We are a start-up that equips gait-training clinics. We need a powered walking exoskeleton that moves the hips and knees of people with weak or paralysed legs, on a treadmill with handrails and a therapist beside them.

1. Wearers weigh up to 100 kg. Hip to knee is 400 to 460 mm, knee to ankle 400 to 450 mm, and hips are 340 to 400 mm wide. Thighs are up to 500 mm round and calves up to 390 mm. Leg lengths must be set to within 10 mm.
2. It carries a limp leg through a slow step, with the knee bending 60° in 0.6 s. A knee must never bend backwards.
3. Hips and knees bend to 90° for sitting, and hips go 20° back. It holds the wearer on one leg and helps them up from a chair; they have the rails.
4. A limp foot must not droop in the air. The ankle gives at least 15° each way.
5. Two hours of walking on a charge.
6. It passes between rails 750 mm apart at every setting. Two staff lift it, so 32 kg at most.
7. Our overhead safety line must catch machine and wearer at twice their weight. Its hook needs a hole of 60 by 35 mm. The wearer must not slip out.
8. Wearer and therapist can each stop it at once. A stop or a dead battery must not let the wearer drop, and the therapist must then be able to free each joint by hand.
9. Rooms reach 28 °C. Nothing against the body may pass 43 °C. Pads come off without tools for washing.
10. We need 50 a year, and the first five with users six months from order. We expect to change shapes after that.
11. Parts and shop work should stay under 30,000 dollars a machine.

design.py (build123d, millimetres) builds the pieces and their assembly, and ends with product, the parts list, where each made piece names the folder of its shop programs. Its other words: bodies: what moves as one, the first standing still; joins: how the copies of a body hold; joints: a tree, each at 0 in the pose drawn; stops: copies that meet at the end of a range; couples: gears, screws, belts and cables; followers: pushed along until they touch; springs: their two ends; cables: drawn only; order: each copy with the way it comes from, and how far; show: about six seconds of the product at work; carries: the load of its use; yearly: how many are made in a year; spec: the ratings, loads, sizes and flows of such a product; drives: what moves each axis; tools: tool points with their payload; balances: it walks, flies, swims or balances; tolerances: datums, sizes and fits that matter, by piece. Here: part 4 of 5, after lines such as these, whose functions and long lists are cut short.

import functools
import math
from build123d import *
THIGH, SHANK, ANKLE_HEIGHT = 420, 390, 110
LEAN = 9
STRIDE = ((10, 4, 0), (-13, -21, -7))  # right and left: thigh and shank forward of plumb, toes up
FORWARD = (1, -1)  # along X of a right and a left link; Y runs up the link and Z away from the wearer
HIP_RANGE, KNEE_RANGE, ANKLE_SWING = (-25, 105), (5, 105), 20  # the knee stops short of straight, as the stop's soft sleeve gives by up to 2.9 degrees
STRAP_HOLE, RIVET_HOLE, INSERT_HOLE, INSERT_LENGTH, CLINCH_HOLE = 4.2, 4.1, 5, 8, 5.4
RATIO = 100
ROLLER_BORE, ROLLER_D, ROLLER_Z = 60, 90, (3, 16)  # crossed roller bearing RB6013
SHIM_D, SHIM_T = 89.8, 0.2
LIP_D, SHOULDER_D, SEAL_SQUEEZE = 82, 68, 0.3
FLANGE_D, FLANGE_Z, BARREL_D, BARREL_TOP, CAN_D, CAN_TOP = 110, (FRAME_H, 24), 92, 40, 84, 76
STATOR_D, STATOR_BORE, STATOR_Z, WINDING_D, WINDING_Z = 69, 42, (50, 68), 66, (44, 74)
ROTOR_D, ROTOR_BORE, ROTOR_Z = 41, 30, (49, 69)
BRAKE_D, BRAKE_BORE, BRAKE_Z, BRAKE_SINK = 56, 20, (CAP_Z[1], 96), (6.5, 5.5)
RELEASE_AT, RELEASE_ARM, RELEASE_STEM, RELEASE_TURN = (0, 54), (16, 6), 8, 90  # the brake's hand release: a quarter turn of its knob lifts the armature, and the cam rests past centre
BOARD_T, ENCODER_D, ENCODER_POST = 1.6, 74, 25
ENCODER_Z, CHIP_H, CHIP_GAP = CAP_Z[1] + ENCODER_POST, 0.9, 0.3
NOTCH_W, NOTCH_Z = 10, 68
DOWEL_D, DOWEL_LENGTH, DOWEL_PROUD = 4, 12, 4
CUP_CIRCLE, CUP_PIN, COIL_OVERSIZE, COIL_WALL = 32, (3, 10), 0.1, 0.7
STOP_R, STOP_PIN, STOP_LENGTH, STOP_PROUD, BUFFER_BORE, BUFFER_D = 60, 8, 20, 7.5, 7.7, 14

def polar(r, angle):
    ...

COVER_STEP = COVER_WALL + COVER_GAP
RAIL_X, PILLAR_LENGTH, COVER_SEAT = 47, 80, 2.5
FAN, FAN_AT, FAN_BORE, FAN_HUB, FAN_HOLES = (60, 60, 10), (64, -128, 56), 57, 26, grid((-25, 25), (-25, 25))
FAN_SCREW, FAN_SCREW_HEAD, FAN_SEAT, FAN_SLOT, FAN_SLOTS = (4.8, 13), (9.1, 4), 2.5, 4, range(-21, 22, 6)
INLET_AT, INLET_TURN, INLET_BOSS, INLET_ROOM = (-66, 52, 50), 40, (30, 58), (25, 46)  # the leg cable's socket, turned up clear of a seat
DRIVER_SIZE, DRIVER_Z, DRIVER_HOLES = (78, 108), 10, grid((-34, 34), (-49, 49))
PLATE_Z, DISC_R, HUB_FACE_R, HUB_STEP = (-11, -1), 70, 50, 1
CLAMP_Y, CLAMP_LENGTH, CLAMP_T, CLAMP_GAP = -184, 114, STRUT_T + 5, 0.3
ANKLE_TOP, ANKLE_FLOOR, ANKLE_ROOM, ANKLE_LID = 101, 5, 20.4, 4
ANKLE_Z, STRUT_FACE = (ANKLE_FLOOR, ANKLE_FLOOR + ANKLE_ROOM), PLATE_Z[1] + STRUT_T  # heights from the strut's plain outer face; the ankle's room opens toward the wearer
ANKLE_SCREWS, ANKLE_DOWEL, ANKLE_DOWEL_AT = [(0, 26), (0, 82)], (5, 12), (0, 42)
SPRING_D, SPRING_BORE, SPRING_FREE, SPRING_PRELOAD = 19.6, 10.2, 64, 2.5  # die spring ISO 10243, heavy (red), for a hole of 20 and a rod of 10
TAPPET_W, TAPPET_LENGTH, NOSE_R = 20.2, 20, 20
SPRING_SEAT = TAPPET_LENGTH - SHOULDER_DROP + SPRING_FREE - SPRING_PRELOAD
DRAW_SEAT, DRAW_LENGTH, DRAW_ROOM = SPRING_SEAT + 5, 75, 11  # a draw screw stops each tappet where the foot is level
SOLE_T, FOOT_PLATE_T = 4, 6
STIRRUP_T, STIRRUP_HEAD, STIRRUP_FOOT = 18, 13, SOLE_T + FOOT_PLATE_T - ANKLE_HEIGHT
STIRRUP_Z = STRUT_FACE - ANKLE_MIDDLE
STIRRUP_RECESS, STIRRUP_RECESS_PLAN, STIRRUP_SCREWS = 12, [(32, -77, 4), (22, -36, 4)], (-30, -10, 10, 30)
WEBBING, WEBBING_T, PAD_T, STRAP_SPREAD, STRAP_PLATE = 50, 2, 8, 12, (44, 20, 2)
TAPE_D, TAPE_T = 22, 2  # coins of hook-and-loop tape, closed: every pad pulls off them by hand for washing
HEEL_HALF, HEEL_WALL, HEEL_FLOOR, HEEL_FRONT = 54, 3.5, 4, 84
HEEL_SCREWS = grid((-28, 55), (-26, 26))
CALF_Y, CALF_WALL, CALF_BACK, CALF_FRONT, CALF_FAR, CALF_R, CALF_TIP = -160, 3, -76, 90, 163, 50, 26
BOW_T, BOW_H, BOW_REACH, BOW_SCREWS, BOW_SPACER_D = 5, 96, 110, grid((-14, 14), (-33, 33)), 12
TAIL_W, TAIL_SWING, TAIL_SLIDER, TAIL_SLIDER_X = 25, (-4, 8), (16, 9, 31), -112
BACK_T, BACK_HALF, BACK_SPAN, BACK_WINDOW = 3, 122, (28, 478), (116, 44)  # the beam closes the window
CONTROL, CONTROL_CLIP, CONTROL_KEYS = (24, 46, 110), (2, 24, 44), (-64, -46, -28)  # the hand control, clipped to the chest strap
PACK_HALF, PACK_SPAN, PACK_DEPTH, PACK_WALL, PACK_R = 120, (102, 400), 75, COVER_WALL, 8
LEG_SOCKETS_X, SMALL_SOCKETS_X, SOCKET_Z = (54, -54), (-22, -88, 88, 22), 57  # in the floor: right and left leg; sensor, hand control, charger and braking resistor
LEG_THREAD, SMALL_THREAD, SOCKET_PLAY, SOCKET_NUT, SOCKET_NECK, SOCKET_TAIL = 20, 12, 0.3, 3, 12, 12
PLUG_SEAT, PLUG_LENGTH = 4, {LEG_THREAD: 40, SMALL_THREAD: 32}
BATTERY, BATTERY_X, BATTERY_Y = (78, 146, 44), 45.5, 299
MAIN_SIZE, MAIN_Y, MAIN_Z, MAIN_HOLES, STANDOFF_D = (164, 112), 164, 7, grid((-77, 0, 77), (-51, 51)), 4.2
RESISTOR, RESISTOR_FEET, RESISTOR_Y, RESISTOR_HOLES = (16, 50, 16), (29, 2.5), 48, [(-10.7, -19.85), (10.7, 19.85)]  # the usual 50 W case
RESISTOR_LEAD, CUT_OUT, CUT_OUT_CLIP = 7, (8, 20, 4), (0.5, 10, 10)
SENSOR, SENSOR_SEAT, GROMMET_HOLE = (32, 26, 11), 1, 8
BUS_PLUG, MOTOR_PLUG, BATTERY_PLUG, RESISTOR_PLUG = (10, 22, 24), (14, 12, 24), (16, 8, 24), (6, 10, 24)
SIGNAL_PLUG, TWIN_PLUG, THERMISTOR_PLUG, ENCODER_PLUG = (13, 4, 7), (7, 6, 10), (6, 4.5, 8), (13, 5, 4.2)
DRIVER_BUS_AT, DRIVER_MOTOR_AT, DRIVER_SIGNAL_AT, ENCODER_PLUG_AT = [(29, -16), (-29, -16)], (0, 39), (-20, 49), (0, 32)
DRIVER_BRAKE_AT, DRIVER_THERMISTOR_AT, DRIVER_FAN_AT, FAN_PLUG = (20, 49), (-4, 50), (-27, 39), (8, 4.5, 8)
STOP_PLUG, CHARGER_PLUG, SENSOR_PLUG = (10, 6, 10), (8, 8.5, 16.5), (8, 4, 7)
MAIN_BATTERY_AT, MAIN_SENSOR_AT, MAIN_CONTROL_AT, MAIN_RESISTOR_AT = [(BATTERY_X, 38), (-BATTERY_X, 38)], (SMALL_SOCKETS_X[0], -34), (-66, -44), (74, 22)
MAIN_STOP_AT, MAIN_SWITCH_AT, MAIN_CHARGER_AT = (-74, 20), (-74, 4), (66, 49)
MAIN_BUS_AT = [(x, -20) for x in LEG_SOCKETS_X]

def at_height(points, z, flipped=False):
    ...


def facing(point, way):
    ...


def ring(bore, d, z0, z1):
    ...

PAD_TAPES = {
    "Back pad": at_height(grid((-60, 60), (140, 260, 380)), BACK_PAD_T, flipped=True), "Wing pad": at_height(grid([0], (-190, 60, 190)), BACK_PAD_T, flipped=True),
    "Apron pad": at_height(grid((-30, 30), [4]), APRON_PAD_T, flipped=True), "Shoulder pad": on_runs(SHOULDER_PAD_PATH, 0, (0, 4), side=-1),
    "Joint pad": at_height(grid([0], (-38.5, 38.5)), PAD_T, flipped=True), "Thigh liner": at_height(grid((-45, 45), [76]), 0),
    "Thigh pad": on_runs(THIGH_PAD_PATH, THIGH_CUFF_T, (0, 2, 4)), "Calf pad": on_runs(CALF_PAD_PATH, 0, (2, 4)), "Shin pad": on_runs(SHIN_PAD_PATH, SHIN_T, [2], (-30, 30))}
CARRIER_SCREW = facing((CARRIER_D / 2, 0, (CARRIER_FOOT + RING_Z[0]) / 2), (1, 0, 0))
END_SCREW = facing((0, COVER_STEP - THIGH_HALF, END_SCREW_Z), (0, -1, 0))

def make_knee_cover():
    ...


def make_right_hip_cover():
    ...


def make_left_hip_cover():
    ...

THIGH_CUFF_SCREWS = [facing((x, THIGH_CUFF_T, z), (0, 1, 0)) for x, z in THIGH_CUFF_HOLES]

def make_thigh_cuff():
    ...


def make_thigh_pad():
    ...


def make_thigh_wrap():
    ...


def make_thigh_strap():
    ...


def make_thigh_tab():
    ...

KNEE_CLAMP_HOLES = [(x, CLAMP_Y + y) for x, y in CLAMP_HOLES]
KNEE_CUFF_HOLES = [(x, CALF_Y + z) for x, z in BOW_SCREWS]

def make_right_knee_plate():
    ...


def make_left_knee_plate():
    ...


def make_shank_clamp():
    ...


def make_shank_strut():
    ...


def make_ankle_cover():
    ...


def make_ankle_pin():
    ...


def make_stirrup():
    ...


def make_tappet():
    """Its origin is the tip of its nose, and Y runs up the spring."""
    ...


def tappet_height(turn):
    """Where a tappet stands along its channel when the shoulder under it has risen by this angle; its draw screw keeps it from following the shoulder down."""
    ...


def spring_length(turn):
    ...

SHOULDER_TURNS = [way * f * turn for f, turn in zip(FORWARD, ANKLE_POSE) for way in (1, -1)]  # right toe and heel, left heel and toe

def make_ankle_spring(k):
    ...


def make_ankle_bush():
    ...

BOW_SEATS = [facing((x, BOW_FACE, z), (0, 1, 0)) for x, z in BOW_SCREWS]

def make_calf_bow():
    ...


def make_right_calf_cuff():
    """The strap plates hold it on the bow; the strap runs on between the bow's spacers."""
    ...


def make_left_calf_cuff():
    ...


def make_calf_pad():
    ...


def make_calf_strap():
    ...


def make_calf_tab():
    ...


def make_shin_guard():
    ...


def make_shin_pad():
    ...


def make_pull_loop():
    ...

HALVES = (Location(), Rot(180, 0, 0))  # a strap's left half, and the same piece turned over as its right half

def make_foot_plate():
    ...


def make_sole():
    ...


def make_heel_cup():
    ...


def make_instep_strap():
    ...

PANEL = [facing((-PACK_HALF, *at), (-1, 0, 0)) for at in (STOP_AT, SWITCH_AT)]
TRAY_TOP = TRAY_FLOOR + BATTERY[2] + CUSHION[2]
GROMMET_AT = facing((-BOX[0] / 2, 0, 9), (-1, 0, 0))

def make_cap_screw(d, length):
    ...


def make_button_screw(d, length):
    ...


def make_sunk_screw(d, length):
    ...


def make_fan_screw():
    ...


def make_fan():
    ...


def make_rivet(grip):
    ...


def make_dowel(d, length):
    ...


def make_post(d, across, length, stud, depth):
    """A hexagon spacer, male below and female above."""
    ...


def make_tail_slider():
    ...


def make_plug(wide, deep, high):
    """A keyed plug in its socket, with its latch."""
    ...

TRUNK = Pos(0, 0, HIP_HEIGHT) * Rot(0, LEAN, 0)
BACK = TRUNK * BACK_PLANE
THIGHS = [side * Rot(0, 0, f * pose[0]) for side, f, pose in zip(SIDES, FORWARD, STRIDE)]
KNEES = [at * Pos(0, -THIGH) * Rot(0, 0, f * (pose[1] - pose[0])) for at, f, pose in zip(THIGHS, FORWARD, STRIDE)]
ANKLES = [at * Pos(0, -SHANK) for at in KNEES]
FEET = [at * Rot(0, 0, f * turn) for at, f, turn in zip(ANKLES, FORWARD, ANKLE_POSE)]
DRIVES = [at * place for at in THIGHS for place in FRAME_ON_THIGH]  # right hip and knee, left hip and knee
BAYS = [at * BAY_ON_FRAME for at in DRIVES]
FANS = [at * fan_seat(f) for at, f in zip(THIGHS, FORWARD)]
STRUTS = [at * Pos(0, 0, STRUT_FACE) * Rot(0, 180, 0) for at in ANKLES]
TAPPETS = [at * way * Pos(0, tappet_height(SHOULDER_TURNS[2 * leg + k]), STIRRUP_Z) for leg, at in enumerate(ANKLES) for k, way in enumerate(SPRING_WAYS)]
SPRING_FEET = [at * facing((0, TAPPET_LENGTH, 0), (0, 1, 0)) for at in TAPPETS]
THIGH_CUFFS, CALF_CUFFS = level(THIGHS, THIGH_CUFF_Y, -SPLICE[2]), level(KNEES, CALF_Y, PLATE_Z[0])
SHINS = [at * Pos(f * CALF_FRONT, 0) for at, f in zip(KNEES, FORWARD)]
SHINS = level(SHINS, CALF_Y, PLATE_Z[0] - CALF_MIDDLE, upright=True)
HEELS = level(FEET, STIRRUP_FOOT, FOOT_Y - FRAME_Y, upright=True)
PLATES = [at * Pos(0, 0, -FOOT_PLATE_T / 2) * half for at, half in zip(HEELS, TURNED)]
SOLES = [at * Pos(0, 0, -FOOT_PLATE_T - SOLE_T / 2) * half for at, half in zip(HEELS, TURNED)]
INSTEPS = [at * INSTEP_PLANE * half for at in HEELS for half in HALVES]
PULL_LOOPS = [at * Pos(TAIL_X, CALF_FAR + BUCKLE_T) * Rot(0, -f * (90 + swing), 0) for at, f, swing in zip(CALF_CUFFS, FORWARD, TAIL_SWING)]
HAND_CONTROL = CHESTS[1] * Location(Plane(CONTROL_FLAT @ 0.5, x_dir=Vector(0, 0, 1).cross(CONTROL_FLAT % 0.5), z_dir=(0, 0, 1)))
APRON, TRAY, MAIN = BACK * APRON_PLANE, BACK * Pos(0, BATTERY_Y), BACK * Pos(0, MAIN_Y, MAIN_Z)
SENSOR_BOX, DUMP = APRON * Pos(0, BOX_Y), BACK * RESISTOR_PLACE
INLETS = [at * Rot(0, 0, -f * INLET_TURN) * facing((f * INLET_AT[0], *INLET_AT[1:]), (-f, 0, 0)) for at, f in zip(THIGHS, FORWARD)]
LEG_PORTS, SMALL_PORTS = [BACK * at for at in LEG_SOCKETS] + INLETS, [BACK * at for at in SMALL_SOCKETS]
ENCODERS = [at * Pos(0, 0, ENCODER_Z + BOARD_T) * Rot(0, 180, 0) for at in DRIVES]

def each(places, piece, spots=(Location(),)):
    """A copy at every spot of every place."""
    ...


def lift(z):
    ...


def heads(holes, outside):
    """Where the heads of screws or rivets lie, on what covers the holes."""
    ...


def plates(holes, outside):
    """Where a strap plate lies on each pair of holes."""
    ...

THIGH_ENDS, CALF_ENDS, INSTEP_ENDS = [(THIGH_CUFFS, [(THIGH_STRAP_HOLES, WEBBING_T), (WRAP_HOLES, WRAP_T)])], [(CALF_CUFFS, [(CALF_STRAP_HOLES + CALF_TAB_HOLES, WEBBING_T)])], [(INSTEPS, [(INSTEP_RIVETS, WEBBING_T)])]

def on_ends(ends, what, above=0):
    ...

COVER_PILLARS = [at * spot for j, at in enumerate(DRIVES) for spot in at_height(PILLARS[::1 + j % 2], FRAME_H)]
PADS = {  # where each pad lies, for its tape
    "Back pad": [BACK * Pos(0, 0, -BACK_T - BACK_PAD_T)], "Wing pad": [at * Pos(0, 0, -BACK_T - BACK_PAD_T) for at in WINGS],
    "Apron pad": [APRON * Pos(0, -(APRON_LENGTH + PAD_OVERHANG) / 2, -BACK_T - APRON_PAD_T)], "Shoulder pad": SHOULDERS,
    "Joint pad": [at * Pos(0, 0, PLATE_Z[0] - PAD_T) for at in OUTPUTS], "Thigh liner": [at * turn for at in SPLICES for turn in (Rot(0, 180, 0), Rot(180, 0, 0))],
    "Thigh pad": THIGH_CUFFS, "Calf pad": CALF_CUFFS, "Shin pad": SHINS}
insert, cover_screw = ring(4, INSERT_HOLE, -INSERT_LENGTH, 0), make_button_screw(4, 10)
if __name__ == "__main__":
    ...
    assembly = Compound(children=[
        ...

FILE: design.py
        *each(BAYS, make_plug(*BUS_PLUG), at_height(DRIVER_BUS_AT, DRIVER_Z + BOARD_T)),  # Bus plug
        *each(BAYS, make_plug(*MOTOR_PLUG), at_height([DRIVER_MOTOR_AT], DRIVER_Z + BOARD_T)),  # Motor plug
        *each(BAYS, make_plug(*SIGNAL_PLUG), at_height([DRIVER_SIGNAL_AT], DRIVER_Z + BOARD_T)),  # Signal plug
        *each(BAYS, make_plug(*TWIN_PLUG), at_height([DRIVER_BRAKE_AT], DRIVER_Z + BOARD_T)),  # Brake plug
        *each(BAYS, make_plug(*THERMISTOR_PLUG), at_height([DRIVER_THERMISTOR_AT], DRIVER_Z + BOARD_T)),  # Thermistor plug
        *each(ENCODERS, make_plug(*ENCODER_PLUG), at_height([ENCODER_PLUG_AT], BOARD_T)),  # Encoder plug
        *each(COVER_PILLARS, make_post(4, 7, PILLAR_LENGTH, 8, 10)),  # Cover pillar
        THIGHS[0] * make_right_hip_cover(),  # Right hip cover-1
        THIGHS[1] * make_left_hip_cover(),  # Left hip cover-1
        *each(DRIVES[1::2], make_knee_cover()),  # Knee cover
        *each(FANS, make_fan()),  # Fan
        *each(FANS, make_fan_screw(), at_height(FAN_HOLES, FAN_SEAT)),  # Fan screw
        *each(BAYS[::2], make_plug(*FAN_PLUG), at_height([DRIVER_FAN_AT], DRIVER_Z + BOARD_T)),  # Fan plug
        *each(COVER_PILLARS, cover_screw, lift(PILLAR_LENGTH + COVER_SEAT)),  # Cover screw
        *each(DRIVES, cover_screw, [END_SCREW * Pos(0, 0, COVER_STEP + 0.5)]),  # Cover end screw
        *each(THIGH_CUFFS, make_thigh_cuff()),  # Thigh cuff
        *each(THIGH_CUFFS, make_sunk_screw(5, 14), THIGH_CUFF_SCREWS),  # Thigh cuff screw
        *each(THIGH_CUFFS, make_thigh_pad()),  # Thigh pad
        *each(THIGH_CUFFS, make_thigh_wrap()),  # Thigh wrap
        *each(THIGH_CUFFS, make_thigh_tab()),  # Thigh tab
        *each(THIGH_CUFFS, make_thigh_strap()),  # Thigh strap

        KNEES[0] * make_right_knee_plate(),  # Right knee plate-1
        KNEES[1] * make_left_knee_plate(),  # Left knee plate-1
        *each(STRUTS, make_shank_strut()),  # Shank strut
        *each(KNEES, make_shank_clamp(), [Pos(0, CLAMP_Y, PLATE_Z[1] + CLAMP_GAP)]),  # Shank clamp
        *each(KNEES, make_button_screw(5, 30), at_height(KNEE_CLAMP_HOLES, PLATE_Z[1] + CLAMP_GAP + CLAMP_T)),  # Clamp screw
        *each(KNEES, make_button_screw(6, 30), [Pos(0, CLAMP_Y, PLATE_Z[1] + CLAMP_GAP + CLAMP_T)]),  # Length screw
        CALF_CUFFS[0] * make_right_calf_cuff(),  # Right calf cuff-1
        CALF_CUFFS[1] * make_left_calf_cuff(),  # Left calf cuff-1
        *each(CALF_CUFFS, make_calf_bow()),  # Calf bow
        *each(KNEES, ring(5.3, BOW_SPACER_D, -CALF_WALL, 0), at_height(KNEE_CUFF_HOLES, PLATE_Z[0])),  # Bow spacer
        *each(CALF_CUFFS, make_sunk_screw(5, 16), BOW_SEATS),  # Bow screw
        *each(CALF_CUFFS, make_calf_pad()),  # Calf pad
        *each(CALF_CUFFS, make_calf_strap()),  # Calf strap
        *each(CALF_CUFFS, make_calf_tab()),  # Calf tab
        *each(on_ends(CALF_ENDS, heads, STRAP_PLATE[2]), make_button_screw(4, 12)),  # Calf screw
        *each(SHINS, make_shin_guard()),  # Shin guard
        *each(SHINS, make_shin_pad()),  # Shin pad
        *each([at * spot for name, places in PADS.items() for at in places for spot in PAD_TAPES[name]], ring(0, TAPE_D, 0, TAPE_T)),  # Pad tape
        *each(PULL_LOOPS, make_pull_loop()),  # Pull loop
        *each(PULL_LOOPS, make_tail_slider(), [Pos(TAIL_SLIDER_X, 0)]),  # Loop slider
        *each(STRUTS, make_ankle_pin()),  # Ankle pin
        *each(STRUTS, make_dowel(*ANKLE_DOWEL), at_height([ANKLE_DOWEL_AT], ANKLE_Z[1] + ANKLE_LID - ANKLE_DOWEL[1])),  # Ankle dowel
        *each(STRUTS, make_ankle_cover(), lift(ANKLE_Z[1])),  # Ankle cover
        *each(STRUTS, make_button_screw(5, 12), at_height(ANKLE_SCREWS, ANKLE_Z[1] + ANKLE_LID)),  # Ankle cover screw
        *each(STRUTS, ring(6.4, 18, 0, 1.6), [Pos(0, 0, ANKLE_Z[1] + ANKLE_LID), Pos(0, 0, -1.6)]),  # Pin washer
        *each(STRUTS, make_button_screw(6, 12), [Pos(0, 0, ANKLE_Z[1] + ANKLE_LID + 1.6), *at_height([(0, 0)], -1.6, flipped=True)]),  # Pin screw
        *each(TAPPETS, make_tappet()),  # Tappet
        *each(SPRING_FEET, make_cap_screw(6, DRAW_LENGTH), lift(DRAW_SEAT - SPRING_SEAT + spring_length(0))),  # Draw screw
        SPRING_FEET[0] * make_ankle_spring(0),  # Right toe spring-1
        SPRING_FEET[1] * make_ankle_spring(1),  # Right heel spring-1
        SPRING_FEET[2] * make_ankle_spring(2),  # Left heel spring-1
        SPRING_FEET[3] * make_ankle_spring(3),  # Left toe spring-1

        *each(FEET, make_stirrup(), [Pos(0, 0, STIRRUP_Z) * Rot(0, 180, 0)]),  # Stirrup
        *each(FEET, make_ankle_bush(), [Pos(0, 0, STIRRUP_Z) * half * Pos(0, 0, STIRRUP_T / 2) for half in HALVES]),  # Ankle bush
        *each(PLATES, make_foot_plate()),  # Foot plate
        *each(FEET, make_button_screw(6, 20), [facing((x, STIRRUP_FOOT - FOOT_PLATE_T, STIRRUP_Z), (0, -1, 0)) for x in STIRRUP_SCREWS]),  # Stirrup screw
        *each(SOLES, make_sole()),  # Sole
        *each(HEELS, make_heel_cup()),  # Heel cup
        *each(HEELS, make_sunk_screw(4, 8), at_height(HEEL_SCREWS, HEEL_FLOOR)),  # Heel screw
        *each(INSTEPS, make_instep_strap()),  # Instep strap
        *each(on_ends(INSTEP_ENDS, heads, STRAP_PLATE[2]), make_rivet(HEEL_WALL + WEBBING_T + STRAP_PLATE[2])),  # Instep rivet
    ])


# ================================================================ the product
LEGS, HANDS = ("right", "left"), ("Right", "Left")
JOINTS = [f"{leg} {joint}" for leg in LEGS for joint in ("hip", "knee")]
SPRINGS = ["Right toe spring", "Right heel spring", "Left heel spring", "Left toe spring"]
RATED, PEAK, SPEED = 75, 110, 200  # the reducer's limits for mean and for repeated torque, which the motor gives at 14.4 and 21 A, and the speed without load


def of(name, k=0, count=1):
    """The k-th set of a piece's copies."""
    return [f"{name}-{k * count + n + 1}" for n in range(count)]


def some(name, after, count):
    return of(name, 0, after + count)[after:]


def one(name, k=0):
    return of(name, k)[0]


def sets(k, *items):
    return [copy for item in items for copy in (of(item, k) if isinstance(item, str) else of(item[0], k, item[1]))]


def tapes(name, k=0):
    """The tape under the k-th pad of a kind."""
    before, count = list(PADS)[:list(PADS).index(name)], len(PAD_TAPES[name])
    return some("Pad tape", sum(len(PADS[kind]) * len(PAD_TAPES[kind]) for kind in before) + k * count, count)


def point(at, x=0, y=0, z=0):
    return [round(v, 3) for v in (at * Pos(x, y, z)).position]


def way(at, x=0, y=0, z=1):
    return [round(v, 5) for v in ((at * Pos(x, y, z)).position - at.position).normalized()]


def made(name, material, finish, **more):
    return {name: {"folder": name.lower().replace(" ", "_"), "material": material, "finish": finish, **more}}


def bought(names, what, finish=None, **more):
    return {name: {"bought": what, **({"finish": finish} if finish else {}), **more} for name in names.split(", ")}


def thread(d, pitch, z0, z1, male, at=(0, 0)):
    return {"male": male, "d": d, "pitch": pitch, "from": [*at, z0], "to": [*at, z1]}


AL, AL_HARD, AL_SHEET, STAINLESS = "aluminium 6061-T6", "aluminium 7075-T6", "aluminium 5052-H32", "stainless steel 303"
BLACK, SLATE, NYLON, CHARCOAL = "#1e1e22 anodised aluminium", "#3a3a44 anodised aluminium", "#26282e plastic", "#1c1c1e plastic"
RED, CLOTH, FOAM, DARK_STEEL = "#c81e2d fabric", "#1d1d20 fabric", "#2c2c2e fabric", "blackened steel"
LOCKED, PATCHED = " with thread lock", " with nylon patch"
TIGHT = {d: f"{LOCKED}, class 12.9, tightened to {torque} N m" for d, torque in ((3, 2), (4, 4.5), (5, 9))}
GEAR = "strain wave reducer CSD-25-100-2A, ratio 100, 47 N m at 2000 rpm, 75 N m mean, 110 N m peak, 184 N m for a moment"
MOTOR = "frameless brushless torque motor 69 x 18 with thermistor, 30 V, 1.24 N m at 15 A, 4 N m peak"
BRAKE = "spring-applied holding brake 56 x 17 with a hand release that stays set, 1.8 N m, 24 V to lift, held at 1.4 W"
POWER_PORT, SENSOR_PORT, SIGNAL_PORT, DUMP_PORT = "M20, keyed, 2 poles of 35 A and 4 of 5 A", "M12, B-coded, 5 poles", "M12, keyed, 8 poles", "M12, T-coded, 2 poles of 12 A"

PIECES = {
    **made("Back plate", AL_SHEET, BLACK), **made("Pelvis beam", AL, BLACK), **made("Pelvis corner", AL, BLACK),
    **made("Right hip plate", AL_HARD, BLACK), **made("Left hip plate", AL_HARD, BLACK),
    **made("Pack shell", "PA12", CHARCOAL), **made("Pack lid", "PA12", "#2e2f31 plastic"), **made("Top hood", "PA12", NYLON), **made("Battery tray", "PA12", CHARCOAL),
    **made("Battery retainer", AL_SHEET, "aluminium"), **made("Main board", "FR4", "green"), **made("Sensor box", AL, "aluminium"),
    **made("Lifting loop", AL_HARD, BLACK), **made("Strap plate", AL_SHEET, BLACK), **made("Band strap", "fabric", CLOTH), **made("Shoulder tab", "fabric", "#5a5440 fabric"),
    **made("Back pad", "foam", CLOTH), **made("Waist belt", "fabric", RED), **made("Torso band", "fabric", CLOTH), **made("Chest strap", "fabric", RED),
    **made("Shoulder strap", "fabric", "#5a5440 fabric"), **made("Shoulder pad", "foam", "#2e2a26 fabric"), **made("Wing pad", "foam", CLOTH), **made("Apron pad", "foam", CLOTH),
    **made("Side panel", "fabric", CLOTH), **made("Seat strap", "fabric", CLOTH), **made("Seat tab", "fabric", CLOTH),
    **made("Thigh frame", AL, BLACK), **made("Thigh splice", AL_HARD, BLACK), **made("Thigh liner", "foam", FOAM), **made("Joint pad", "foam", "#3a3a44 fabric"),
    **made("Gear ring", AL, "aluminium"), **made("Motor housing", AL, "aluminium"), **made("End cap", AL, "aluminium"), **made("Rotor shaft", STAINLESS, "stainless steel"),
    **made("Output hub", AL_HARD, "aluminium"), **made("Encoder rod", AL_HARD, "aluminium"), **made("Encoder hub", "brass C360", "brass"),
    **made("Encoder board", "FR4", "green"), **made("Driver board", "FR4", "green"),
    **made("Right hip cover", "PA12", NYLON), **made("Left hip cover", "PA12", NYLON), **made("Knee cover", "PA12", NYLON),
    **made("Thigh cuff", AL_HARD, BLACK), **made("Thigh pad", "foam", FOAM), **made("Thigh wrap", "fabric", CLOTH), **made("Thigh tab", "fabric", RED), **made("Thigh strap", "fabric", RED),
    **made("Right knee plate", AL_HARD, SLATE), **made("Left knee plate", AL_HARD, SLATE), **made("Shank strut", AL_HARD, BLACK), **made("Shank clamp", AL, BLACK),
    **made("Calf bow", AL_HARD, BLACK), **made("Right calf cuff", "PA12", NYLON), **made("Left calf cuff", "PA12", NYLON), **made("Calf pad", "foam", FOAM), **made("Calf strap", "fabric", RED),
    **made("Shin guard", "PA12", CHARCOAL), **made("Shin pad", "foam", FOAM), **made("Pull loop", "fabric", RED), **made("Calf tab", "fabric", CLOTH),
    **made("Ankle pin", STAINLESS, "stainless steel"), **made("Ankle cover", AL, BLACK), **made("Tappet", "phosphor bronze", "bronze"),
    **made("Stirrup", AL_HARD, BLACK), **made("Foot plate", AL_HARD, BLACK), **made("Sole", "rubber", "black rubber"), **made("Heel cup", "PA12", "#3a3a42 plastic"),
    **made("Instep strap", "fabric", RED), **made("Backing plate", AL_HARD, BLACK),

    **bought("Stator", MOTOR, "copper", material="steel", grams=240), **bought("Rotor", MOTOR, "steel", material="steel", grams=90),

    **bought("Brake", BRAKE, "zinc steel", material="steel", grams=190), **bought("Brake disc", BRAKE, "dark grey plastic", material="phenolic laminate", grams=12),
    **bought("Release knob", BRAKE, NYLON, material="PA6-GF30", grams=6),
    **bought("Circular spline", GEAR, "steel", material="steel", grams=115), **bought("Flexspline", GEAR, "steel", material="steel", grams=40),
    **bought("Wave generator", GEAR, "steel", material="steel", grams=85),
    **bought("Output bearing outer", "crossed roller bearing RB6013 UU, 60 x 90 x 13", "steel", material="steel", grams=165),
    **bought("Output bearing inner", "crossed roller bearing RB6013 UU, 60 x 90 x 13", "steel", material="steel", grams=135),
    **bought("Bearing shim", f"precision shim ring {LIP_D} x {SHIM_D} x {SHIM_T}, from a set in steps of 0.02", "steel", material="steel", grams=1.7),
    **bought("Front bearing inner, Front bearing outer", "BEARING 6805"), **bought("Rear bearing inner, Rear bearing outer", "BEARING 6803"),
    **bought("Preload washer", "wave spring washer for a 26 mm bearing, 1.6 free, 1.0 fitted, 40 N", "steel", material="spring steel", grams=0.5),
    **bought("Output seal", "rotary lip seal 68 x 82 x 2.5, turned to size by the seal maker", "black rubber", material="rubber NBR", grams=6),
    **bought("Encoder ring", "magnetic nonius ring 15 x 30 x 2 for the iC-MU, 32 and 31 pole pairs", "dark grey plastic", material="steel", grams=6), **bought("Joint magnet", "MAGNET 6x3"),  # magnetised across its diameter
    **bought("Encoder spacer", f"hexagon spacer M3 x {ENCODER_POST}, male and female", "brass", material="brass", grams=3, threads=[thread(3, 0.5, 0, -4, True), thread(3, 0.5, ENCODER_POST, ENCODER_POST - 7, False)]),
    **bought("Stop pin", f"hardened dowel pin ISO 8734 {STOP_PIN} m6 x {STOP_LENGTH}", "steel", material="bearing steel 100Cr6", grams=8), **bought("Hub dowel", f"ISO2338 {DOWEL_D}x{DOWEL_LENGTH}"),
    **bought("Stop buffer", "polyurethane buffer sleeve 7.7 x 14 x 7.5, cut from tube", "black rubber", material="TPU", grams=1),
    **bought("Flexspline pin", "coiled spring pin ISO 8748 {} x {}, heavy duty".format(*CUP_PIN), "steel", material="spring steel", grams=0.4),
    **bought("Fan", "axial fan 60 x 60 x 10, 12 V 1.2 W, 27 m3/h, with speed signal", "black plastic", material="PBT-GF30", grams=25),
    **bought("Thermal pad", "self-adhesive thermal pad 74 x 24 x 1, 3 W/mK", "light blue rubber", material="silicone", grams=5),
    **bought("Cover pillar", f"hexagon spacer M4 x {PILLAR_LENGTH}, male and female", "aluminium", material="aluminium", grams=8, threads=[thread(4, 0.7, 0, -8, True), thread(4, 0.7, PILLAR_LENGTH, PILLAR_LENGTH - 10, False)]),
    **bought("Ankle bush", "flanged plain bearing 15 x 17 x 9, flange 23 x 1, PTFE on bronze on steel, self-lubricating", "steel", material="steel", grams=5),
    **bought(", ".join(SPRINGS), f"die spring ISO 10243 20 x {SPRING_FREE}, heavy, 72 N/mm, free length {SPRING_FREE}", "red paint", material="spring steel", grams=57),  # a name for each fitted length
    **bought("Ankle dowel", "ISO2338 {}x{}".format(*ANKLE_DOWEL)), **bought("Bow spacer", "aluminium spacer 5.3 x 12 x 3", "aluminium", material="aluminium", grams=0.75),
    **bought("Battery cushion", "self-adhesive foam strip 64 x 14 x 3", "black rubber", material="foam", grams=0.5),
    **bought("Pad tape", f"self-adhesive hook-and-loop coin, {TAPE_D} across, {TAPE_T} thick when closed, washable", CLOTH, material="fabric", grams=0.4),
    **bought("Braking resistor", "wirewound resistor in a black aluminium case, with potted leads, 4.7 ohm 50 W, 250 W for 5 s", BLACK, material="aluminium", grams=32),
    **bought("Thermal fuse", "thermal fuse 84 C 15 A in a sealed case, with its spring clip", "black plastic", material="PBT-GF30", grams=3),
    **bought("Hand control", "hand control with a belt clip: keys for walk, halt and sit, battery lamp, and a latching stop button, normally closed, 30 V 2 A", "dark grey plastic", material="ABS", grams=110),
    **bought("Battery", "lithium-ion battery 29.6 V 6 Ah, 40 A, with protection circuit and thermistor", "blue plastic", material="PC", grams=860),
    **bought("Stop button", "emergency stop button 16 mm, latching, normally closed, 30 V 2 A", "red plastic", material="PA6", grams=22, threads=[thread(16, 1, 0, -12, True)]),
    **bought("Main switch", "latching push switch 16 mm, 36 V 2 A", "black plastic", material="PA6", grams=14, threads=[thread(16, 1, 0, -12, True)]),
    **bought("Switch nut", "panel nut M16 x 1", "zinc steel", material="brass", grams=3, threads=[thread(16, 1, 0, 3, False)]),
    **bought("Leg socket", f"panel socket {POWER_PORT}", "black plastic", material="PA6", grams=14, threads=[thread(LEG_THREAD, 1, -PACK_WALL, SOCKET_NECK, True)]),
    **bought("Leg cable plug", f"cable plug {POWER_PORT}", "black plastic", material="PA6", grams=20, threads=[thread(LEG_THREAD, 1, PLUG_SEAT, SOCKET_NECK, False)]),
    **bought("Leg socket nut", "panel nut M20 x 1", "black plastic", material="PA6", grams=1, threads=[thread(LEG_THREAD, 1, 0, SOCKET_NUT, False)]),
    **bought("Sensor socket", f"panel socket {SENSOR_PORT}", "black plastic", material="PA6", grams=6, threads=[thread(SMALL_THREAD, 1, -PACK_WALL, SOCKET_NECK, True)]),
    **bought("Sensor cable plug", f"cable plug {SENSOR_PORT}", "black plastic", material="PA6", grams=9, threads=[thread(SMALL_THREAD, 1, PLUG_SEAT, SOCKET_NECK, False)]),
    **bought("Signal socket", f"panel socket {SIGNAL_PORT}", "black plastic", material="PA6", grams=6, threads=[thread(SMALL_THREAD, 1, -PACK_WALL, SOCKET_NECK, True)]),
    **bought("Charging socket", "panel socket M12, keyed, 3 poles of 5 A, for a charger of 33.6 V 3 A", "black plastic", material="PA6", grams=6, threads=[thread(SMALL_THREAD, 1, -PACK_WALL, SOCKET_NECK, True)]),
    **bought("Signal cable plug", f"cable plug {SIGNAL_PORT}", "black plastic", material="PA6", grams=9, threads=[thread(SMALL_THREAD, 1, PLUG_SEAT, SOCKET_NECK, False)]),
    **bought("Resistor socket", f"panel socket {DUMP_PORT}", "black plastic", material="PA6", grams=6, threads=[thread(SMALL_THREAD, 1, -PACK_WALL, SOCKET_NECK, True)]),
    **bought("Resistor cable plug", f"cable plug {DUMP_PORT}", "black plastic", material="PA6", grams=9, threads=[thread(SMALL_THREAD, 1, PLUG_SEAT, SOCKET_NECK, False)]),
    **bought("Small socket nut", "panel nut M12 x 1", "black plastic", material="PA6", grams=0.5, threads=[thread(SMALL_THREAD, 1, 0, SOCKET_NUT, False)]),
    **bought("Grommet", "cable grommet 4 x 8 x 3", "black rubber", material="rubber", grams=0.5),
    **bought("Inertial sensor", "inertial sensor module with CAN, 12 V 0.3 W", "black plastic", material="aluminium", grams=18, threads=[thread(4, 0.7, 0, -9, False)]),
    **bought("Battery plug", "XT60 plug and board socket, keyed, 60 A", "yellow plastic", material="PA6", grams=7),
    **bought("Leg plug, Bus plug", "Mini-Fit plug and board socket, 10 poles, keyed, 13 A a pole", "white plastic", material="PA6", grams=8),
    **bought("Resistor plug", "Mini-Fit plug and board socket, 2 poles, keyed, 13 A a pole", "white plastic", material="PA6", grams=2),
    **bought("Motor plug", "Mega-Fit plug and board socket, 4 poles, keyed, 23 A a pole", "black plastic", material="PA6", grams=6),
    **bought("Signal plug, Control plug, Encoder plug", "JST GH plug and board socket, 8 poles, keyed", "white plastic", material="PA6", grams=0.5),
    **bought("Sensor plug", "JST GH plug and board socket, 4 poles, keyed", "white plastic", material="PA6", grams=0.3),
    **bought("Stop plug", "JST XH plug and board socket, 3 poles, keyed", "white plastic", material="PA6", grams=0.7),
    **bought("Charger plug", "JST VH plug and board socket, 2 poles, keyed, 10 A a pole", "white plastic", material="PA6", grams=1.2),
    **bought("Switch plug, Brake plug", "JST XH plug and board socket, 2 poles, keyed", "white plastic", material="PA6", grams=0.5),
    **bought("Thermistor plug", "JST PH plug and board socket, 2 poles, keyed", "white plastic", material="PA6", grams=0.3),
    **bought("Fan plug", "JST PH plug and board socket, 3 poles, keyed", "white plastic", material="PA6", grams=0.4),
    **bought("Side buckle", "side-release buckle clip for 50 mm webbing, adjustable at both ends", "black plastic", material="acetal", grams=26),
    **bought("Belt buckle", "forged quick-release buckle clip for 50 mm webbing, adjustable at both ends, 9 kN", BLACK, material=AL_HARD, grams=72),
    **bought("Seat buckle", "forged quick-release buckle clip for 38 mm webbing, adjustable, 9 kN", BLACK, material=AL_HARD, grams=55),
    **bought("Seat keeper", "three-bar slide clip for 38 mm webbing, hardened, 9 kN", DARK_STEEL, material="steel", grams=24),
    **bought("Loop slider", "slide clip for 25 mm webbing", "black plastic", material="acetal", grams=3),
    **bought("Shoulder slider", "ladder lock clip for 38 mm webbing", "black plastic", material="acetal", grams=10),
    **bought("Standoff", f"STANDOFF M3x{BACK_T + MAIN_Z}"), **bought("Pack insert", f"INSERT M4x{INSERT_LENGTH}"), **bought("Strap nut", "CLINCH M4"),
    **bought("Instep rivet", "RIVET 4x7.5", DARK_STEEL), **bought("Fan screw", "TAPPING {}x{}".format(*FAN_SCREW), DARK_STEEL), **bought("Encoder set screw", "ISO4026 M3x3 stainless A4" + LOCKED, "stainless steel"),
    **bought("Pin washer", "large washer ISO 7093, 6.4 x 18 x 1.6", DARK_STEEL, material="steel", grams=2.8),
    **bought("Wave screw, End cap screw", "ISO4762 M3x8" + LOCKED), **bought("Brake screw", "ISO4762 M3x16" + LOCKED), **bought("Spline screw", "ISO4762 M3x55" + TIGHT[3]),
    **bought("Flexspline screw", "ISO4762 M4x12" + TIGHT[4]), **bought("Housing screw", "ISO4762 M4x16" + TIGHT[4]), **bought("Bow screw", "ISO10642 M5x16" + LOCKED),
    **bought("Output screw", "ISO4762 M5x20" + TIGHT[5], DARK_STEEL), **bought("Draw screw", f"ISO4762 M6x{DRAW_LENGTH}" + PATCHED, DARK_STEEL), **bought("Heel screw", "ISO10642 M4x8" + PATCHED, DARK_STEEL),
    **bought("Main board screw, Driver screw, Encoder screw, Resistor screw", "ISO7380 M3x6" + LOCKED), **bought("Box screw", "ISO7380 M3x10" + LOCKED),
    **bought("Pack screw, Sensor screw, Strap screw", "ISO7380 M4x10" + PATCHED, DARK_STEEL), **bought("Cover screw, Cover end screw", "ISO7380 M4x10" + PATCHED, "stainless steel"),
    **bought("Calf screw", "ISO7380 M4x12" + PATCHED, DARK_STEEL), **bought("Lid screw", "ISO7380 M4x16" + PATCHED, "stainless steel"),
    **bought("Thigh cuff screw", "ISO10642 M5x14" + PATCHED), **bought("Ankle cover screw", "ISO7380 M5x12" + LOCKED, DARK_STEEL), **bought("Stirrup screw", "ISO7380 M6x20" + LOCKED),
    **bought("Clamp screw", "ISO7380 M5x30" + PATCHED, DARK_STEEL), **bought("Pin screw, Loop screw", "ISO7380 M6x12" + LOCKED, DARK_STEEL),
    **bought("Splice screw", "ISO7380 M6x20" + PATCHED, DARK_STEEL), **bought("Beam screw", "ISO7380 M6x25" + PATCHED, DARK_STEEL),
    **bought("Length screw", "ISO7380 M6x30" + PATCHED, "stainless steel"), **bought("Hip bolt", "ISO7380 M8x25" + LOCKED, "stainless steel"),
}


def rotor_side(j):
    return sets(j, "Rotor shaft", "Rotor", "Wave generator", ("Wave screw", 4), "Front bearing inner", "Rear bearing inner", "Brake disc", "Encoder ring", "Encoder hub", "Encoder set screw")


def output_side(j):
    return sets(j, "Output hub", "Output bearing inner", "Hub dowel", ("Output screw", 8), "Encoder rod", "Joint magnet", "Flexspline", ("Flexspline screw", 9), ("Flexspline pin", 6), "Joint pad") + tapes("Joint pad", j)


DRIVER_PLUGS = (("Bus plug", 2), "Motor plug", "Signal plug", "Brake plug", "Thermistor plug")
MAIN_PLUGS = (("Battery plug", 2), ("Leg plug", 2), "Stop plug", "Switch plug", "Charger plug", "Sensor plug", "Control plug", "Resistor plug")


def thigh_side(j):
    return sets(j, "Thigh frame", ("Splice screw", 4), "Thigh liner", "Cover end screw", "Gear ring", "Motor housing", ("Housing screw", 8), "Stator", "Circular spline", ("Spline screw", 12),
                "Output bearing outer", "Bearing shim", "Output seal", "Stop pin", "Stop buffer", "Front bearing outer", "Rear bearing outer", "Preload washer", "End cap", ("End cap screw", 3),
                "Brake", ("Brake screw", 3), "Encoder board", "Encoder plug", ("Encoder spacer", 3), ("Encoder screw", 3), "Thermal pad", "Driver board", ("Driver screw", 4), *DRIVER_PLUGS) + tapes("Thigh liner", j)


def thigh_fixings(k):
    """Strap plates and their screws; the harness has the first 10 and 20."""
    return some("Strap plate", 10 + 3 * k, 3), some("Strap screw", 20 + 6 * k, 6)


def calf_plates(k):
    return some("Strap plate", 16 + 2 * k, 2)


def instep_plates(k):
    return some("Strap plate", 20 + 2 * k, 2)


def leg_buckle(k, place):
    """Band and chest strap have the first two."""
    return one("Side buckle", 2 + 2 * ("thigh", "calf", "instep").index(place) + k)


BODIES = {"trunk": ["Back plate-1", *output_side(0), *output_side(2)]}
for k, (leg, hand) in enumerate(zip(LEGS, HANDS)):
    BODIES[f"{leg} thigh"] = [
        *thigh_side(2 * k), *thigh_side(2 * k + 1), one(f"{hand} hip cover"), leg_buckle(k, "thigh"), *sum(thigh_fixings(k), []), *sets(2 + k, "Leg socket", "Leg socket nut", "Leg cable plug"),
        *sets(k, "Thigh splice", ("Cover pillar", 6), "Knee cover", ("Cover screw", 6), "Fan", ("Fan screw", 4), "Fan plug", "Thigh cuff", ("Thigh cuff screw", 4), "Thigh pad", "Thigh wrap", "Thigh tab", "Thigh strap"), *tapes("Thigh pad", k)]
    BODIES[f"{leg} shank"] = [
        one(f"{hand} knee plate"), one(f"{hand} calf cuff"), *calf_plates(k), leg_buckle(k, "calf"), *output_side(2 * k + 1), *[one(name) for name in SPRINGS[2 * k:2 * k + 2]],
        *sets(k, "Shank strut", "Shank clamp", ("Clamp screw", 4), "Length screw", "Calf bow", ("Bow spacer", 4), ("Bow screw", 4), "Calf pad", "Calf strap", "Calf tab", ("Calf screw", 4), "Shin guard",
              "Shin pad", "Pull loop", "Loop slider", "Ankle pin", "Ankle dowel", "Ankle cover", ("Ankle cover screw", 2), ("Pin washer", 2), ("Pin screw", 2)), *tapes("Calf pad", k), *tapes("Shin pad", k)]
    BODIES[f"{leg} foot"] = [
        leg_buckle(k, "instep"), *instep_plates(k), *sets(k, "Stirrup", ("Ankle bush", 2), "Foot plate", ("Stirrup screw", 4), "Sole", "Heel cup", ("Heel screw", 4), ("Instep strap", 2), ("Instep rivet", 4))]
BODIES |= {f"{joint} rotor": rotor_side(j) for j, joint in enumerate(JOINTS)}
BODIES |= {f"{joint} release": of("Release knob", j) for j, joint in enumerate(JOINTS)}
TAPPET_NAMES = [name.lower().replace("spring", "tappet") for name in SPRINGS]
BODIES |= {name: sets(n, "Tappet", "Draw screw") for n, name in enumerate(TAPPET_NAMES)}


def joined(how, a, b):
    return [[copy, b, how] for copy in ([a] if isinstance(a, str) else a)]


def taped_to(name, k, base):
    """The tape's loop half is glued on the pad and its hook half on the base; the two pull apart by hand."""
    return joined("glue", tapes(name, k), one(name, k)) + joined("glue", tapes(name, k), base)


JOINS = [
    *joined("press", of("Standoff", 0, 6) + of("Strap nut", 0, 20), "Back plate-1"), *joined("press", of("Pack insert", 0, 8), "Pack shell-1"), *joined("press", of("Pack insert", 4, 2), "Top hood-1"),
    *joined("press", of("Pack insert", 5, 2) + of("Pack insert", 6, 2), "Battery tray-1"), *taped_to("Back pad", 0, "Back plate-1"), *taped_to("Wing pad", 0, "Back plate-1"), *taped_to("Wing pad", 1, "Back plate-1"), *taped_to("Apron pad", 0, "Back plate-1"),
    *joined("glue", of("Battery cushion", 0, 4), "Battery retainer-1"), *joined("solder", sets(0, *MAIN_PLUGS), "Main board-1"), *joined("clamp", "Hand control-1", "Chest strap-2"),
    *joined("clamp", "Thermal fuse-1", "Braking resistor-1"),
    *[[buckle, strap, "clamp"] for buckle, name in (("Belt buckle-1", "Waist belt"), ("Side buckle-1", "Band strap"), ("Side buckle-2", "Chest strap")) for strap in of(name, 0, 2)]]
for j, plate in enumerate(f"{hand} {joint} plate" for hand in HANDS for joint in ("hip", "knee")):
    for how, a, b in (("glue", "Stator", "Motor housing"), ("glue", "Rotor", "Rotor shaft"), ("glue", "Encoder ring", "Encoder hub"), ("glue", "Encoder rod", "Output hub"),
                      ("glue", "Joint magnet", "Encoder rod"), ("glue", "Front bearing outer", "Motor housing"), ("press", "Front bearing inner", "Rotor shaft"),
                      ("press", "Rear bearing inner", "Rotor shaft"), ("press", "Hub dowel", "Output hub"), ("press", "Output seal", "Thigh frame"), ("press", "Stop pin", "Thigh frame"),
                      ("press", "Stop buffer", "Stop pin"), ("glue", "Thermal pad", "Thigh frame"), ("solder", "Encoder plug", "Encoder board")):
        JOINS += joined(how, one(a, j), one(b, j))
    JOINS += [join for seat in sets(j, "Output hub", "Flexspline") for join in joined("press", of("Flexspline pin", j, 6), seat)]
    JOINS += [*taped_to("Joint pad", j, one(plate)), *taped_to("Thigh liner", j, one("Thigh splice", j // 2)), *joined("solder", sets(j, *DRIVER_PLUGS), one("Driver board", j))]
for k in range(2):
    for how, a, b in (("glue", "Sole", "Foot plate"), ("sew", "Pull loop", "Calf strap"),
                      ("sew", "Shoulder tab", "Chest strap"), ("sew", "Chest strap", "Torso band"), ("sew", "Band strap", "Torso band"),
                      ("sew", "Thigh tab", "Thigh wrap"), ("clamp", "Shoulder slider", "Shoulder strap"), ("clamp", "Shoulder slider", "Shoulder tab"), ("clamp", "Loop slider", "Pull loop"),
                      ("sew", "Waist belt", "Side panel"), ("sew", "Torso band", "Side panel"), ("sew", "Seat tab", "Waist belt"), ("clamp", "Seat buckle", "Seat tab"),
                      ("clamp", "Seat buckle", "Seat strap"), ("clamp", "Seat keeper", "Seat strap"), ("glue", "Shin guard", "Calf strap"), ("press", "Ankle dowel", "Shank strut")):
        JOINS += joined(how, one(a, k), one(b, k))
    JOINS += [*taped_to("Thigh pad", k, one("Thigh cuff", k)), *taped_to("Calf pad", k, one("Calf bow", k)), *taped_to("Shin pad", k, one("Shin guard", k)),
              *taped_to("Shoulder pad", k, one("Shoulder strap", k))]
    JOINS += [*joined("press", of("Ankle bush", k, 2), one("Stirrup", k)), *[[leg_buckle(k, "thigh"), strap, "clamp"] for strap in sets(k, "Thigh tab", "Thigh strap")],
              *[[leg_buckle(k, "calf"), strap, "clamp"] for strap in sets(k, "Calf tab", "Calf strap")], *joined("solder", one("Fan plug", k), one("Driver board", 2 * k)),
              *[[leg_buckle(k, "instep"), strap, "clamp"] for strap in of("Instep strap", k, 2)]]


def angles(thigh, shank, foot):
    """Hip flexion, knee flexion and the ankle's lift."""
    return thigh + LEAN, thigh - shank, foot - shank


AXES, STOPS, COUPLES = [], [], []
for k, (leg, hand) in enumerate(zip(LEGS, HANDS)):
    links = ["trunk", f"{leg} thigh", f"{leg} shank", f"{leg} foot"]
    for n, (joint, at, sense, limits) in enumerate((("hip", THIGHS[k], -1, HIP_RANGE), ("knee", KNEES[k], 1, KNEE_RANGE), ("ankle", ANKLES[k], -1, (-ANKLE_SWING, ANKLE_SWING)))):
        name, span = f"{leg} {joint}", [limit - angles(*STRIDE[k])[n] for limit in limits]
        AXES.append({"name": name, "type": "hinge", "on": links[n], "moves": links[n + 1], "at": point(at, z=sum(ROLLER_Z) / 2), "axis": [0, sense, 0], "range": span})
        meeting = [one("Stirrup", k), one("Shank strut", k)] if joint == "ankle" else [one("Stop buffer", 2 * k + n), one(f"{hand} {joint} plate")]
        STOPS += [{"joint": name, "at": end, "between": meeting} for end in span]
        if joint == "ankle":
            AXES[-1]["after"] = {f"{leg} hip": 35, f"{leg} knee": 45}  # the foot is off the floor
            AXES[-1]["holds_by"] = [one("Tappet", 2 * k + 1), one("Stirrup", k)]  # nothing locks the ankle: two sprung tappets centre it, and the wearer moves it
        else:
            AXES.append({"name": f"{name} rotor", "type": "hinge", "on": links[1], "moves": f"{name} rotor", "at": point(at, z=sum(ROTOR_Z) / 2), "axis": [0, sense, 0]})
            COUPLES.append({"follows": f"{name} rotor", "drive": name, "ratio": RATIO if joint == "hip" else -RATIO, "between": sets(2 * k + n, "Wave generator", "Flexspline"), "unit": True})
            drive = DRIVES[2 * k + n]
            AXES.append({"name": f"{name} release", "type": "hinge", "on": links[1], "moves": f"{name} release", "at": point(drive, *RELEASE_AT, BRAKE_Z[1] - RELEASE_ARM[1] / 2), "axis": way(drive),
                         "range": [0, RELEASE_TURN], "holds_by": sets(2 * k + n, "Release knob", "Brake")})
for n, name in enumerate(TAPPET_NAMES):
    span = [round(tappet_height(end) - tappet_height(SHOULDER_TURNS[n]), 2) for end in (0, ANKLE_SWING)]
    AXES.append({"name": name, "type": "slide", "on": f"{LEGS[n // 2]} shank", "moves": name, "at": point(TAPPETS[n], y=TAPPET_LENGTH / 2), "axis": way(SPRING_FEET[n]), "range": span})
    STOPS.append({"joint": name, "at": span[0], "between": [one("Draw screw", n), one("Shank strut", n // 2)]})


def cable(d, *stations, finish="black rubber"):
    """Each station: the body, its frame, a point in it and the way the cable runs there."""
    return {"d": d, "finish": finish, "through": [[body, point(at, *where), way(at, *run)] for body, at, where, run in stations]}


# Supply: a battery of 29.6 V (24 to 33.6), 40 A, for each leg, behind a 30 A fuse on the main board.
# Charging: 33.6 V 3 A at the socket in the pack's floor, through a fuse and a diode to each battery; the controller keeps the relays open meanwhile.
# Motor rails, 29.6 V, 36 A each for seconds: precharged, then through a relay, to an 8 mm cable a leg (2 x 2.5 mm2, CAN and the run line) with a plug at each end.
# Above 34.5 V on either rail a chopper on the main board switches in the braking resistor (7 A), through a socket in the pack's floor and a thermal fuse.
# The controller reads the chopper's drain: if that is low unbidden, or for more than 2 s, it opens both relays.
# Logic rails: 12 V 0.5 A and 3.3 V 0.2 A from converters on the main board, fed by either battery behind a 1 A fuse and the main switch; each driver makes its own.
# Run line, 12 V: through the stop buttons on the pack and on the hand control, in series, to the relays' coils and to the brake switch on each driver.
# Each motor (15 A, 21 A peak) hangs on its driver by a 5 mm cable, its thermistor by a 2 mm one; the hip's driver passes power, CAN and run line on to the knee's.
# Each brake (0.7 A to lift, then 0.2 A) hangs on its driver by a 3 mm cable; a stop, a flat battery or a blown fuse lets its springs close, and the joint holds 180 N m.
# A helper frees each joint without power, by the knob in its cover. At every start the motors try the brakes, and the machine does not walk with one left released.
# Each encoder board (joint and rotor angle) hangs on its driver by a 3 mm cable. The inertial sensor takes 12 V and CAN from the main board.
# Hand control (4 mm cable), stop button and main switch (3 mm each) go to the main board.
# Each thigh's fan (12 V 0.1 A) hangs on the hip's driver by three wires. A fan that stands, or a frame at 41 C by its driver's thermistor, sounds the buzzer and ends the walk.
OUT, IN, FALL, RISE = (0, 0, 1), (0, 0, -1), (0, -1, 0), (0, 1, 0)
TAIL, LEG_END, SMALL_END = (0, 0, -SOCKET_TAIL), (0, 0, PLUG_LENGTH[LEG_THREAD]), (0, 0, PLUG_LENGTH[SMALL_THREAD])
CABLES = [cable(5, ("trunk", BACK, (x, BATTERY_Y - BATTERY[1] / 2, TRAY_TOP - 6), (0, -1, 0.35)), ("trunk", MAIN, (x, y, BOARD_T + BATTERY_PLUG[2]), (0, -0.35, -1)), finish="red rubber") for x, y in MAIN_BATTERY_AT]
CABLES += [cable(3, ("trunk", BACK * at, (0, 0, -28), IN), ("trunk", MAIN, (*plug, BOARD_T + size[2]), IN)) for at, plug, size in zip(PANEL, (MAIN_STOP_AT, MAIN_SWITCH_AT), (STOP_PLUG, TWIN_PLUG))]
CABLES += [cable(3, ("trunk", at, TAIL, IN), ("trunk", MAIN, (*plug, BOARD_T + size[2]), IN)) for at, plug, size in zip(SMALL_PORTS, (MAIN_SENSOR_AT, MAIN_CONTROL_AT), (SENSOR_PLUG, SIGNAL_PLUG))]
CABLES.append(cable(3, ("trunk", SMALL_PORTS[2], TAIL, IN), ("trunk", MAIN, (MAIN_CHARGER_AT[0] + 18, 20, SOCKET_Z - MAIN_Z), RISE), ("trunk", MAIN, (*MAIN_CHARGER_AT, BOARD_T + CHARGER_PLUG[2]), IN)))
CABLES.append(cable(5, ("trunk", SMALL_PORTS[3], TAIL, IN), ("trunk", MAIN, (36, -2, SOCKET_Z - MAIN_Z + 2), (1, 1, 0)), ("trunk", MAIN, (*MAIN_RESISTOR_AT, BOARD_T + RESISTOR_PLUG[2]), IN), finish="red rubber"))
LEAD_END, FUSE_Z = RESISTOR[1] / 2 + RESISTOR_LEAD, RESISTOR[2] + CUT_OUT[2] / 2
CABLES += [cable(2, ("trunk", BACK, (SMALL_SOCKETS_X[3] + 1.2, PACK_SPAN[0] - SMALL_END[2], SOCKET_Z), FALL), ("trunk", DUMP, (-4, LEAD_END + 11, RESISTOR[2]), IN), ("trunk", DUMP, (0, LEAD_END, RESISTOR[2] / 2), FALL)),
           cable(2, ("trunk", BACK, (SMALL_SOCKETS_X[3] - 1.2, PACK_SPAN[0] - SMALL_END[2], SOCKET_Z), FALL), ("trunk", DUMP, (0, CUT_OUT[1] / 2, FUSE_Z), FALL)),
           cable(2, ("trunk", DUMP, (0, -CUT_OUT[1] / 2, FUSE_Z), FALL), ("trunk", DUMP, (0, -LEAD_END, FUSE_Z + 4), FALL), ("trunk", DUMP, (0, -LEAD_END - 7, FUSE_Z - 3), IN),
                 ("trunk", DUMP, (0, -LEAD_END, RESISTOR[2] / 2), RISE))]
CABLES.append(cable(4, ("trunk", SMALL_PORTS[0], SMALL_END, OUT), ("trunk", BACK, (-66, 26, 40), (-0.7, -0.7, -0.3)), ("trunk", SENSOR_BOX, (-95, 22, 12), FALL),
                    ("trunk", SENSOR_BOX * GROMMET_AT, (0, 0, 3), IN), ("trunk", SENSOR_BOX, (-SENSOR[0] / 2, 0, 10), (1, 0, 0))))
CABLES.append(cable(4, ("trunk", SMALL_PORTS[1], SMALL_END, OUT), ("trunk", BACK, (-122, 38, 56), (-1, 0, 0)), ("trunk", BACK, (-166, 100, 50), (-0.2, 1, -0.3)), ("trunk", TRUNK, (-50, 176, 165), (1, 0, 0)),
                    ("trunk", TRUNK, (150, 176, 150), (1, -0.2, 0)), ("trunk", HAND_CONTROL, (CONTROL[0] / 2, 0, WEBBING / 2 + 2.5 - CONTROL[2]), OUT)))
LEG_SAG = (37, 6)  # both leg cables are 410 long, for the widest pelvis, so the right one hangs lower while its hip is bent
FAN_LOOP_X, FAN_LOOP_Y, FAN_LOOP_END, FAN_LOOP_Z = 14, -140, -160, 31  # the fan's leads lie in a loop over the driver, and are plugged in with the cover lifted
for k, (leg, f) in enumerate(zip(LEGS, FORWARD)):
    thigh, plug_top = f"{leg} thigh", DRIVER_Z + BOARD_T + BUS_PLUG[2]
    x, y, z = INLET_AT
    CABLES.append(cable(8, ("trunk", MAIN, (*MAIN_BUS_AT[k], BOARD_T + BUS_PLUG[2]), OUT), ("trunk", LEG_PORTS[k], TAIL, OUT)))
    CABLES.append(cable(8, ("trunk", LEG_PORTS[k], LEG_END, OUT), ("trunk", BACK, (f * 82, 4 - LEG_SAG[k], 52), (0.7 * f, -1, -0.15)), ("trunk", BACK, (f * 145, -22 - LEG_SAG[k], 44), (f, 0, 0)),
                        ("trunk", BACK, (f * 226, 45, 46), (0.4 * f, 1, -0.1)), (thigh, INLETS[k], LEG_END, IN)))  # slack for the hip
    CABLES.append(cable(8, (thigh, INLETS[k], TAIL, IN), (thigh, THIGHS[k] * Rot(0, 0, -f * INLET_TURN), (0, y, z), (f, 0, 0)), (thigh, THIGHS[k], (f * y, 0, z), FALL),
                        (thigh, THIGHS[k], (f * DRIVER_BUS_AT[0][0], -105, 66), FALL), (thigh, BAYS[2 * k], (*DRIVER_BUS_AT[k], plug_top), IN)))
    CABLES.append(cable(8, (thigh, BAYS[2 * k], (*DRIVER_BUS_AT[1 - k], plug_top), OUT), (thigh, THIGHS[k], (f * 30, -THIGH / 2, 90), FALL),  # slack for the longest thigh
                        (thigh, BAYS[2 * k + 1], (*DRIVER_BUS_AT[k], plug_top), IN)))
    for side, colour in zip((-2, 0, 2), ("black", "red", "yellow")):  # the fan's return, supply and speed signal
        CABLES.append(cable(1.2, (thigh, THIGHS[k], (f * (FAN_AT[0] - FAN[2]), FAN_AT[1] + 17 + f * side, FAN_AT[2] - 27), (-f, 0, 0)),
                            (thigh, THIGHS[k], (f * FAN_LOOP_X, FAN_LOOP_Y, FAN_LOOP_Z + side), FALL), (thigh, THIGHS[k], (0, FAN_LOOP_END, FAN_LOOP_Z + side), (-f, 0, 0)),
                            (thigh, THIGHS[k], (-f * FAN_LOOP_X, FAN_LOOP_Y, FAN_LOOP_Z + side), RISE), (thigh, THIGHS[k], (DRIVER_FAN_AT[0] + 6 + side, -102, FAN_LOOP_Z + side), (-0.6, 1, 0)),
                            (thigh, BAYS[2 * k], (DRIVER_FAN_AT[0] + side, DRIVER_FAN_AT[1], DRIVER_Z + BOARD_T + FAN_PLUG[2]), IN), finish=f"{colour} rubber"))
    for j in (2 * k, 2 * k + 1):
        at, lead, twins = DRIVES[j], (NOTCH_Z + CAN_TOP) / 2 - 1, [(thigh, BAYS[j], (*plug, DRIVER_Z + BOARD_T + size[2]), IN) for plug, size in ((DRIVER_BRAKE_AT, TWIN_PLUG), (DRIVER_THERMISTOR_AT, THERMISTOR_PLUG))]
        CABLES.append(cable(5, (thigh, at, (-1.5, WINDING_D / 2, lead), RISE), (thigh, at, (-1.5, 62, lead), RISE), (thigh, BAYS[j], (*DRIVER_MOTOR_AT, DRIVER_Z + BOARD_T + MOTOR_PLUG[2]), IN), finish="orange rubber"))
        CABLES.append(cable(2, (thigh, at, (3, WINDING_D / 2, lead), RISE), (thigh, at, (3, 46, lead), RISE), twins[1], finish="white rubber"))
        CABLES.append(cable(3, (thigh, at, (*polar(BRAKE_D / 2, 120), BRAKE_Z[1] - 7), RISE), (thigh, at, (-16, 50, BRAKE_Z[1] - 8), RISE), twins[0], finish="blue rubber"))
        CABLES.append(cable(3, (thigh, ENCODERS[j], (0, ENCODER_PLUG_AT[1] + ENCODER_PLUG[1] / 2, BOARD_T + 2), RISE), (thigh, at, (12, 50, ENCODER_Z - 6), (0.6, 1, -0.4)),
                            (thigh, BAYS[j], (*DRIVER_SIGNAL_AT, DRIVER_Z + BOARD_T + SIGNAL_PLUG[2]), IN), finish="grey rubber"))


def put(copies, at=None, towards=OUT, travel=40):
    step = {"put": [copies] if isinstance(copies, str) else copies}
    return step | ({"from": way(at, *towards), "travel": travel} if at is not None else {})


def group(name, steps, *how):
    return [{"group": name, "steps": steps}, put(f"@{name}", *how)]


def pad_steps(name, k, *how):
    """A pad gets its tape first, and then goes on with it."""
    coins = [put(coin, PADS[name][k] * spot, IN, 20) for coin, spot in zip(tapes(name, k), PAD_TAPES[name])]
    return group(f"{name.lower()} {k + 1}", [put(one(name, k)), *coins], *how)


def threaded(*straps):
    return [{"put": [strap], "in_place": "threaded"} for strap in straps]


def fixed(plates, screws, places):
    """Each strap plate, then its two screws or rivets."""
    return [step for n, (plate, at) in enumerate(zip(plates, places)) for step in (put(plate, at, OUT, 12), put(screws[2 * n:2 * n + 2], at, OUT, 14))]


def motor_steps(j):
    at = DRIVES[j]
    rotor = [put(one("Rotor shaft", j)), put(one("Rotor", j), at), put(sets(j, "Rear bearing inner", "Rear bearing outer"), at)]
    return [
        put(one("Motor housing", j)), put(sets(j, "Front bearing inner", "Front bearing outer"), at), put(one("Stator", j), at), *group(f"{JOINTS[j]} shaft", rotor, at, OUT, 50),
        put(one("Preload washer", j), at), put(one("End cap", j), at), put(of("End cap screw", j, 3), at), put(one("Wave generator", j), at, IN), put(of("Wave screw", j, 4), at, IN)]


def drive_steps(j):
    """The two splines are meshed first; then the motor is lowered, and its shaft is turned by the flats until the wave generator is home."""
    at, plugs = DRIVES[j], sets(j, *DRIVER_PLUGS) + ([] if j % 2 else of("Fan plug", j // 2))
    hub = [put(one("Output hub", j)), put(one("Hub dowel", j), at, IN), put(one("Encoder rod", j), at), put(one("Joint magnet", j), at)]
    return [
        put(one("Thigh frame", j)), put(one("Stop pin", j), at, IN), put(one("Stop buffer", j), at, IN), put(sets(j, "Output bearing inner", "Output bearing outer"), at), put(one("Output seal", j), at, IN),
        *group(f"{JOINTS[j]} hub", hub, at), put(one("Flexspline", j), at, OUT, 90), put(of("Flexspline screw", j, 9), at, OUT, 90), put(of("Flexspline pin", j, 6), at, OUT, 90),
        put(one("Bearing shim", j), at, OUT, 90), put(one("Gear ring", j), at, OUT, 90), put(of("Housing screw", j, 8), at),
        put(one("Circular spline", j), at, OUT, 90), *group(f"{JOINTS[j]} motor", motor_steps(j), at, OUT, 90), put(of("Spline screw", j, 12), at, OUT, 70),
        put(sets(j, "Brake", "Brake disc", "Release knob"), at), put(of("Brake screw", j, 3), at),
        *group(f"{JOINTS[j]} nonius", [put(one("Encoder hub", j)), put(one("Encoder ring", j), at)], at), put(of("Encoder spacer", j, 3), at),
        *group(f"{JOINTS[j]} encoder", [put(one("Encoder board", j)), put(one("Encoder plug", j), at, IN)], at), put(of("Encoder screw", j, 3), at), put(one("Encoder set screw", j), at * CARRIER_SCREW),
        put(one("Thermal pad", j), at), *group(f"{JOINTS[j]} driver", [put(one("Driver board", j)), put(plugs, at)], at), put(of("Driver screw", j, 4), at)]

def foot_steps(k):
    at = HEELS[k]
    return [
        put(one("Foot plate", k)), put(one("Heel cup", k), at), put(of("Heel screw", k, 4), at, OUT, 80),
        *group(f"{LEGS[k]} instep", [put(leg_buckle(k, "instep")), *threaded(*of("Instep strap", k, 2))], INSTEPS[2 * k], (1, 0, 0), 70),
        *fixed(instep_plates(k), of("Instep rivet", k, 4), on_ends(INSTEP_ENDS, plates)[2 * k:])]
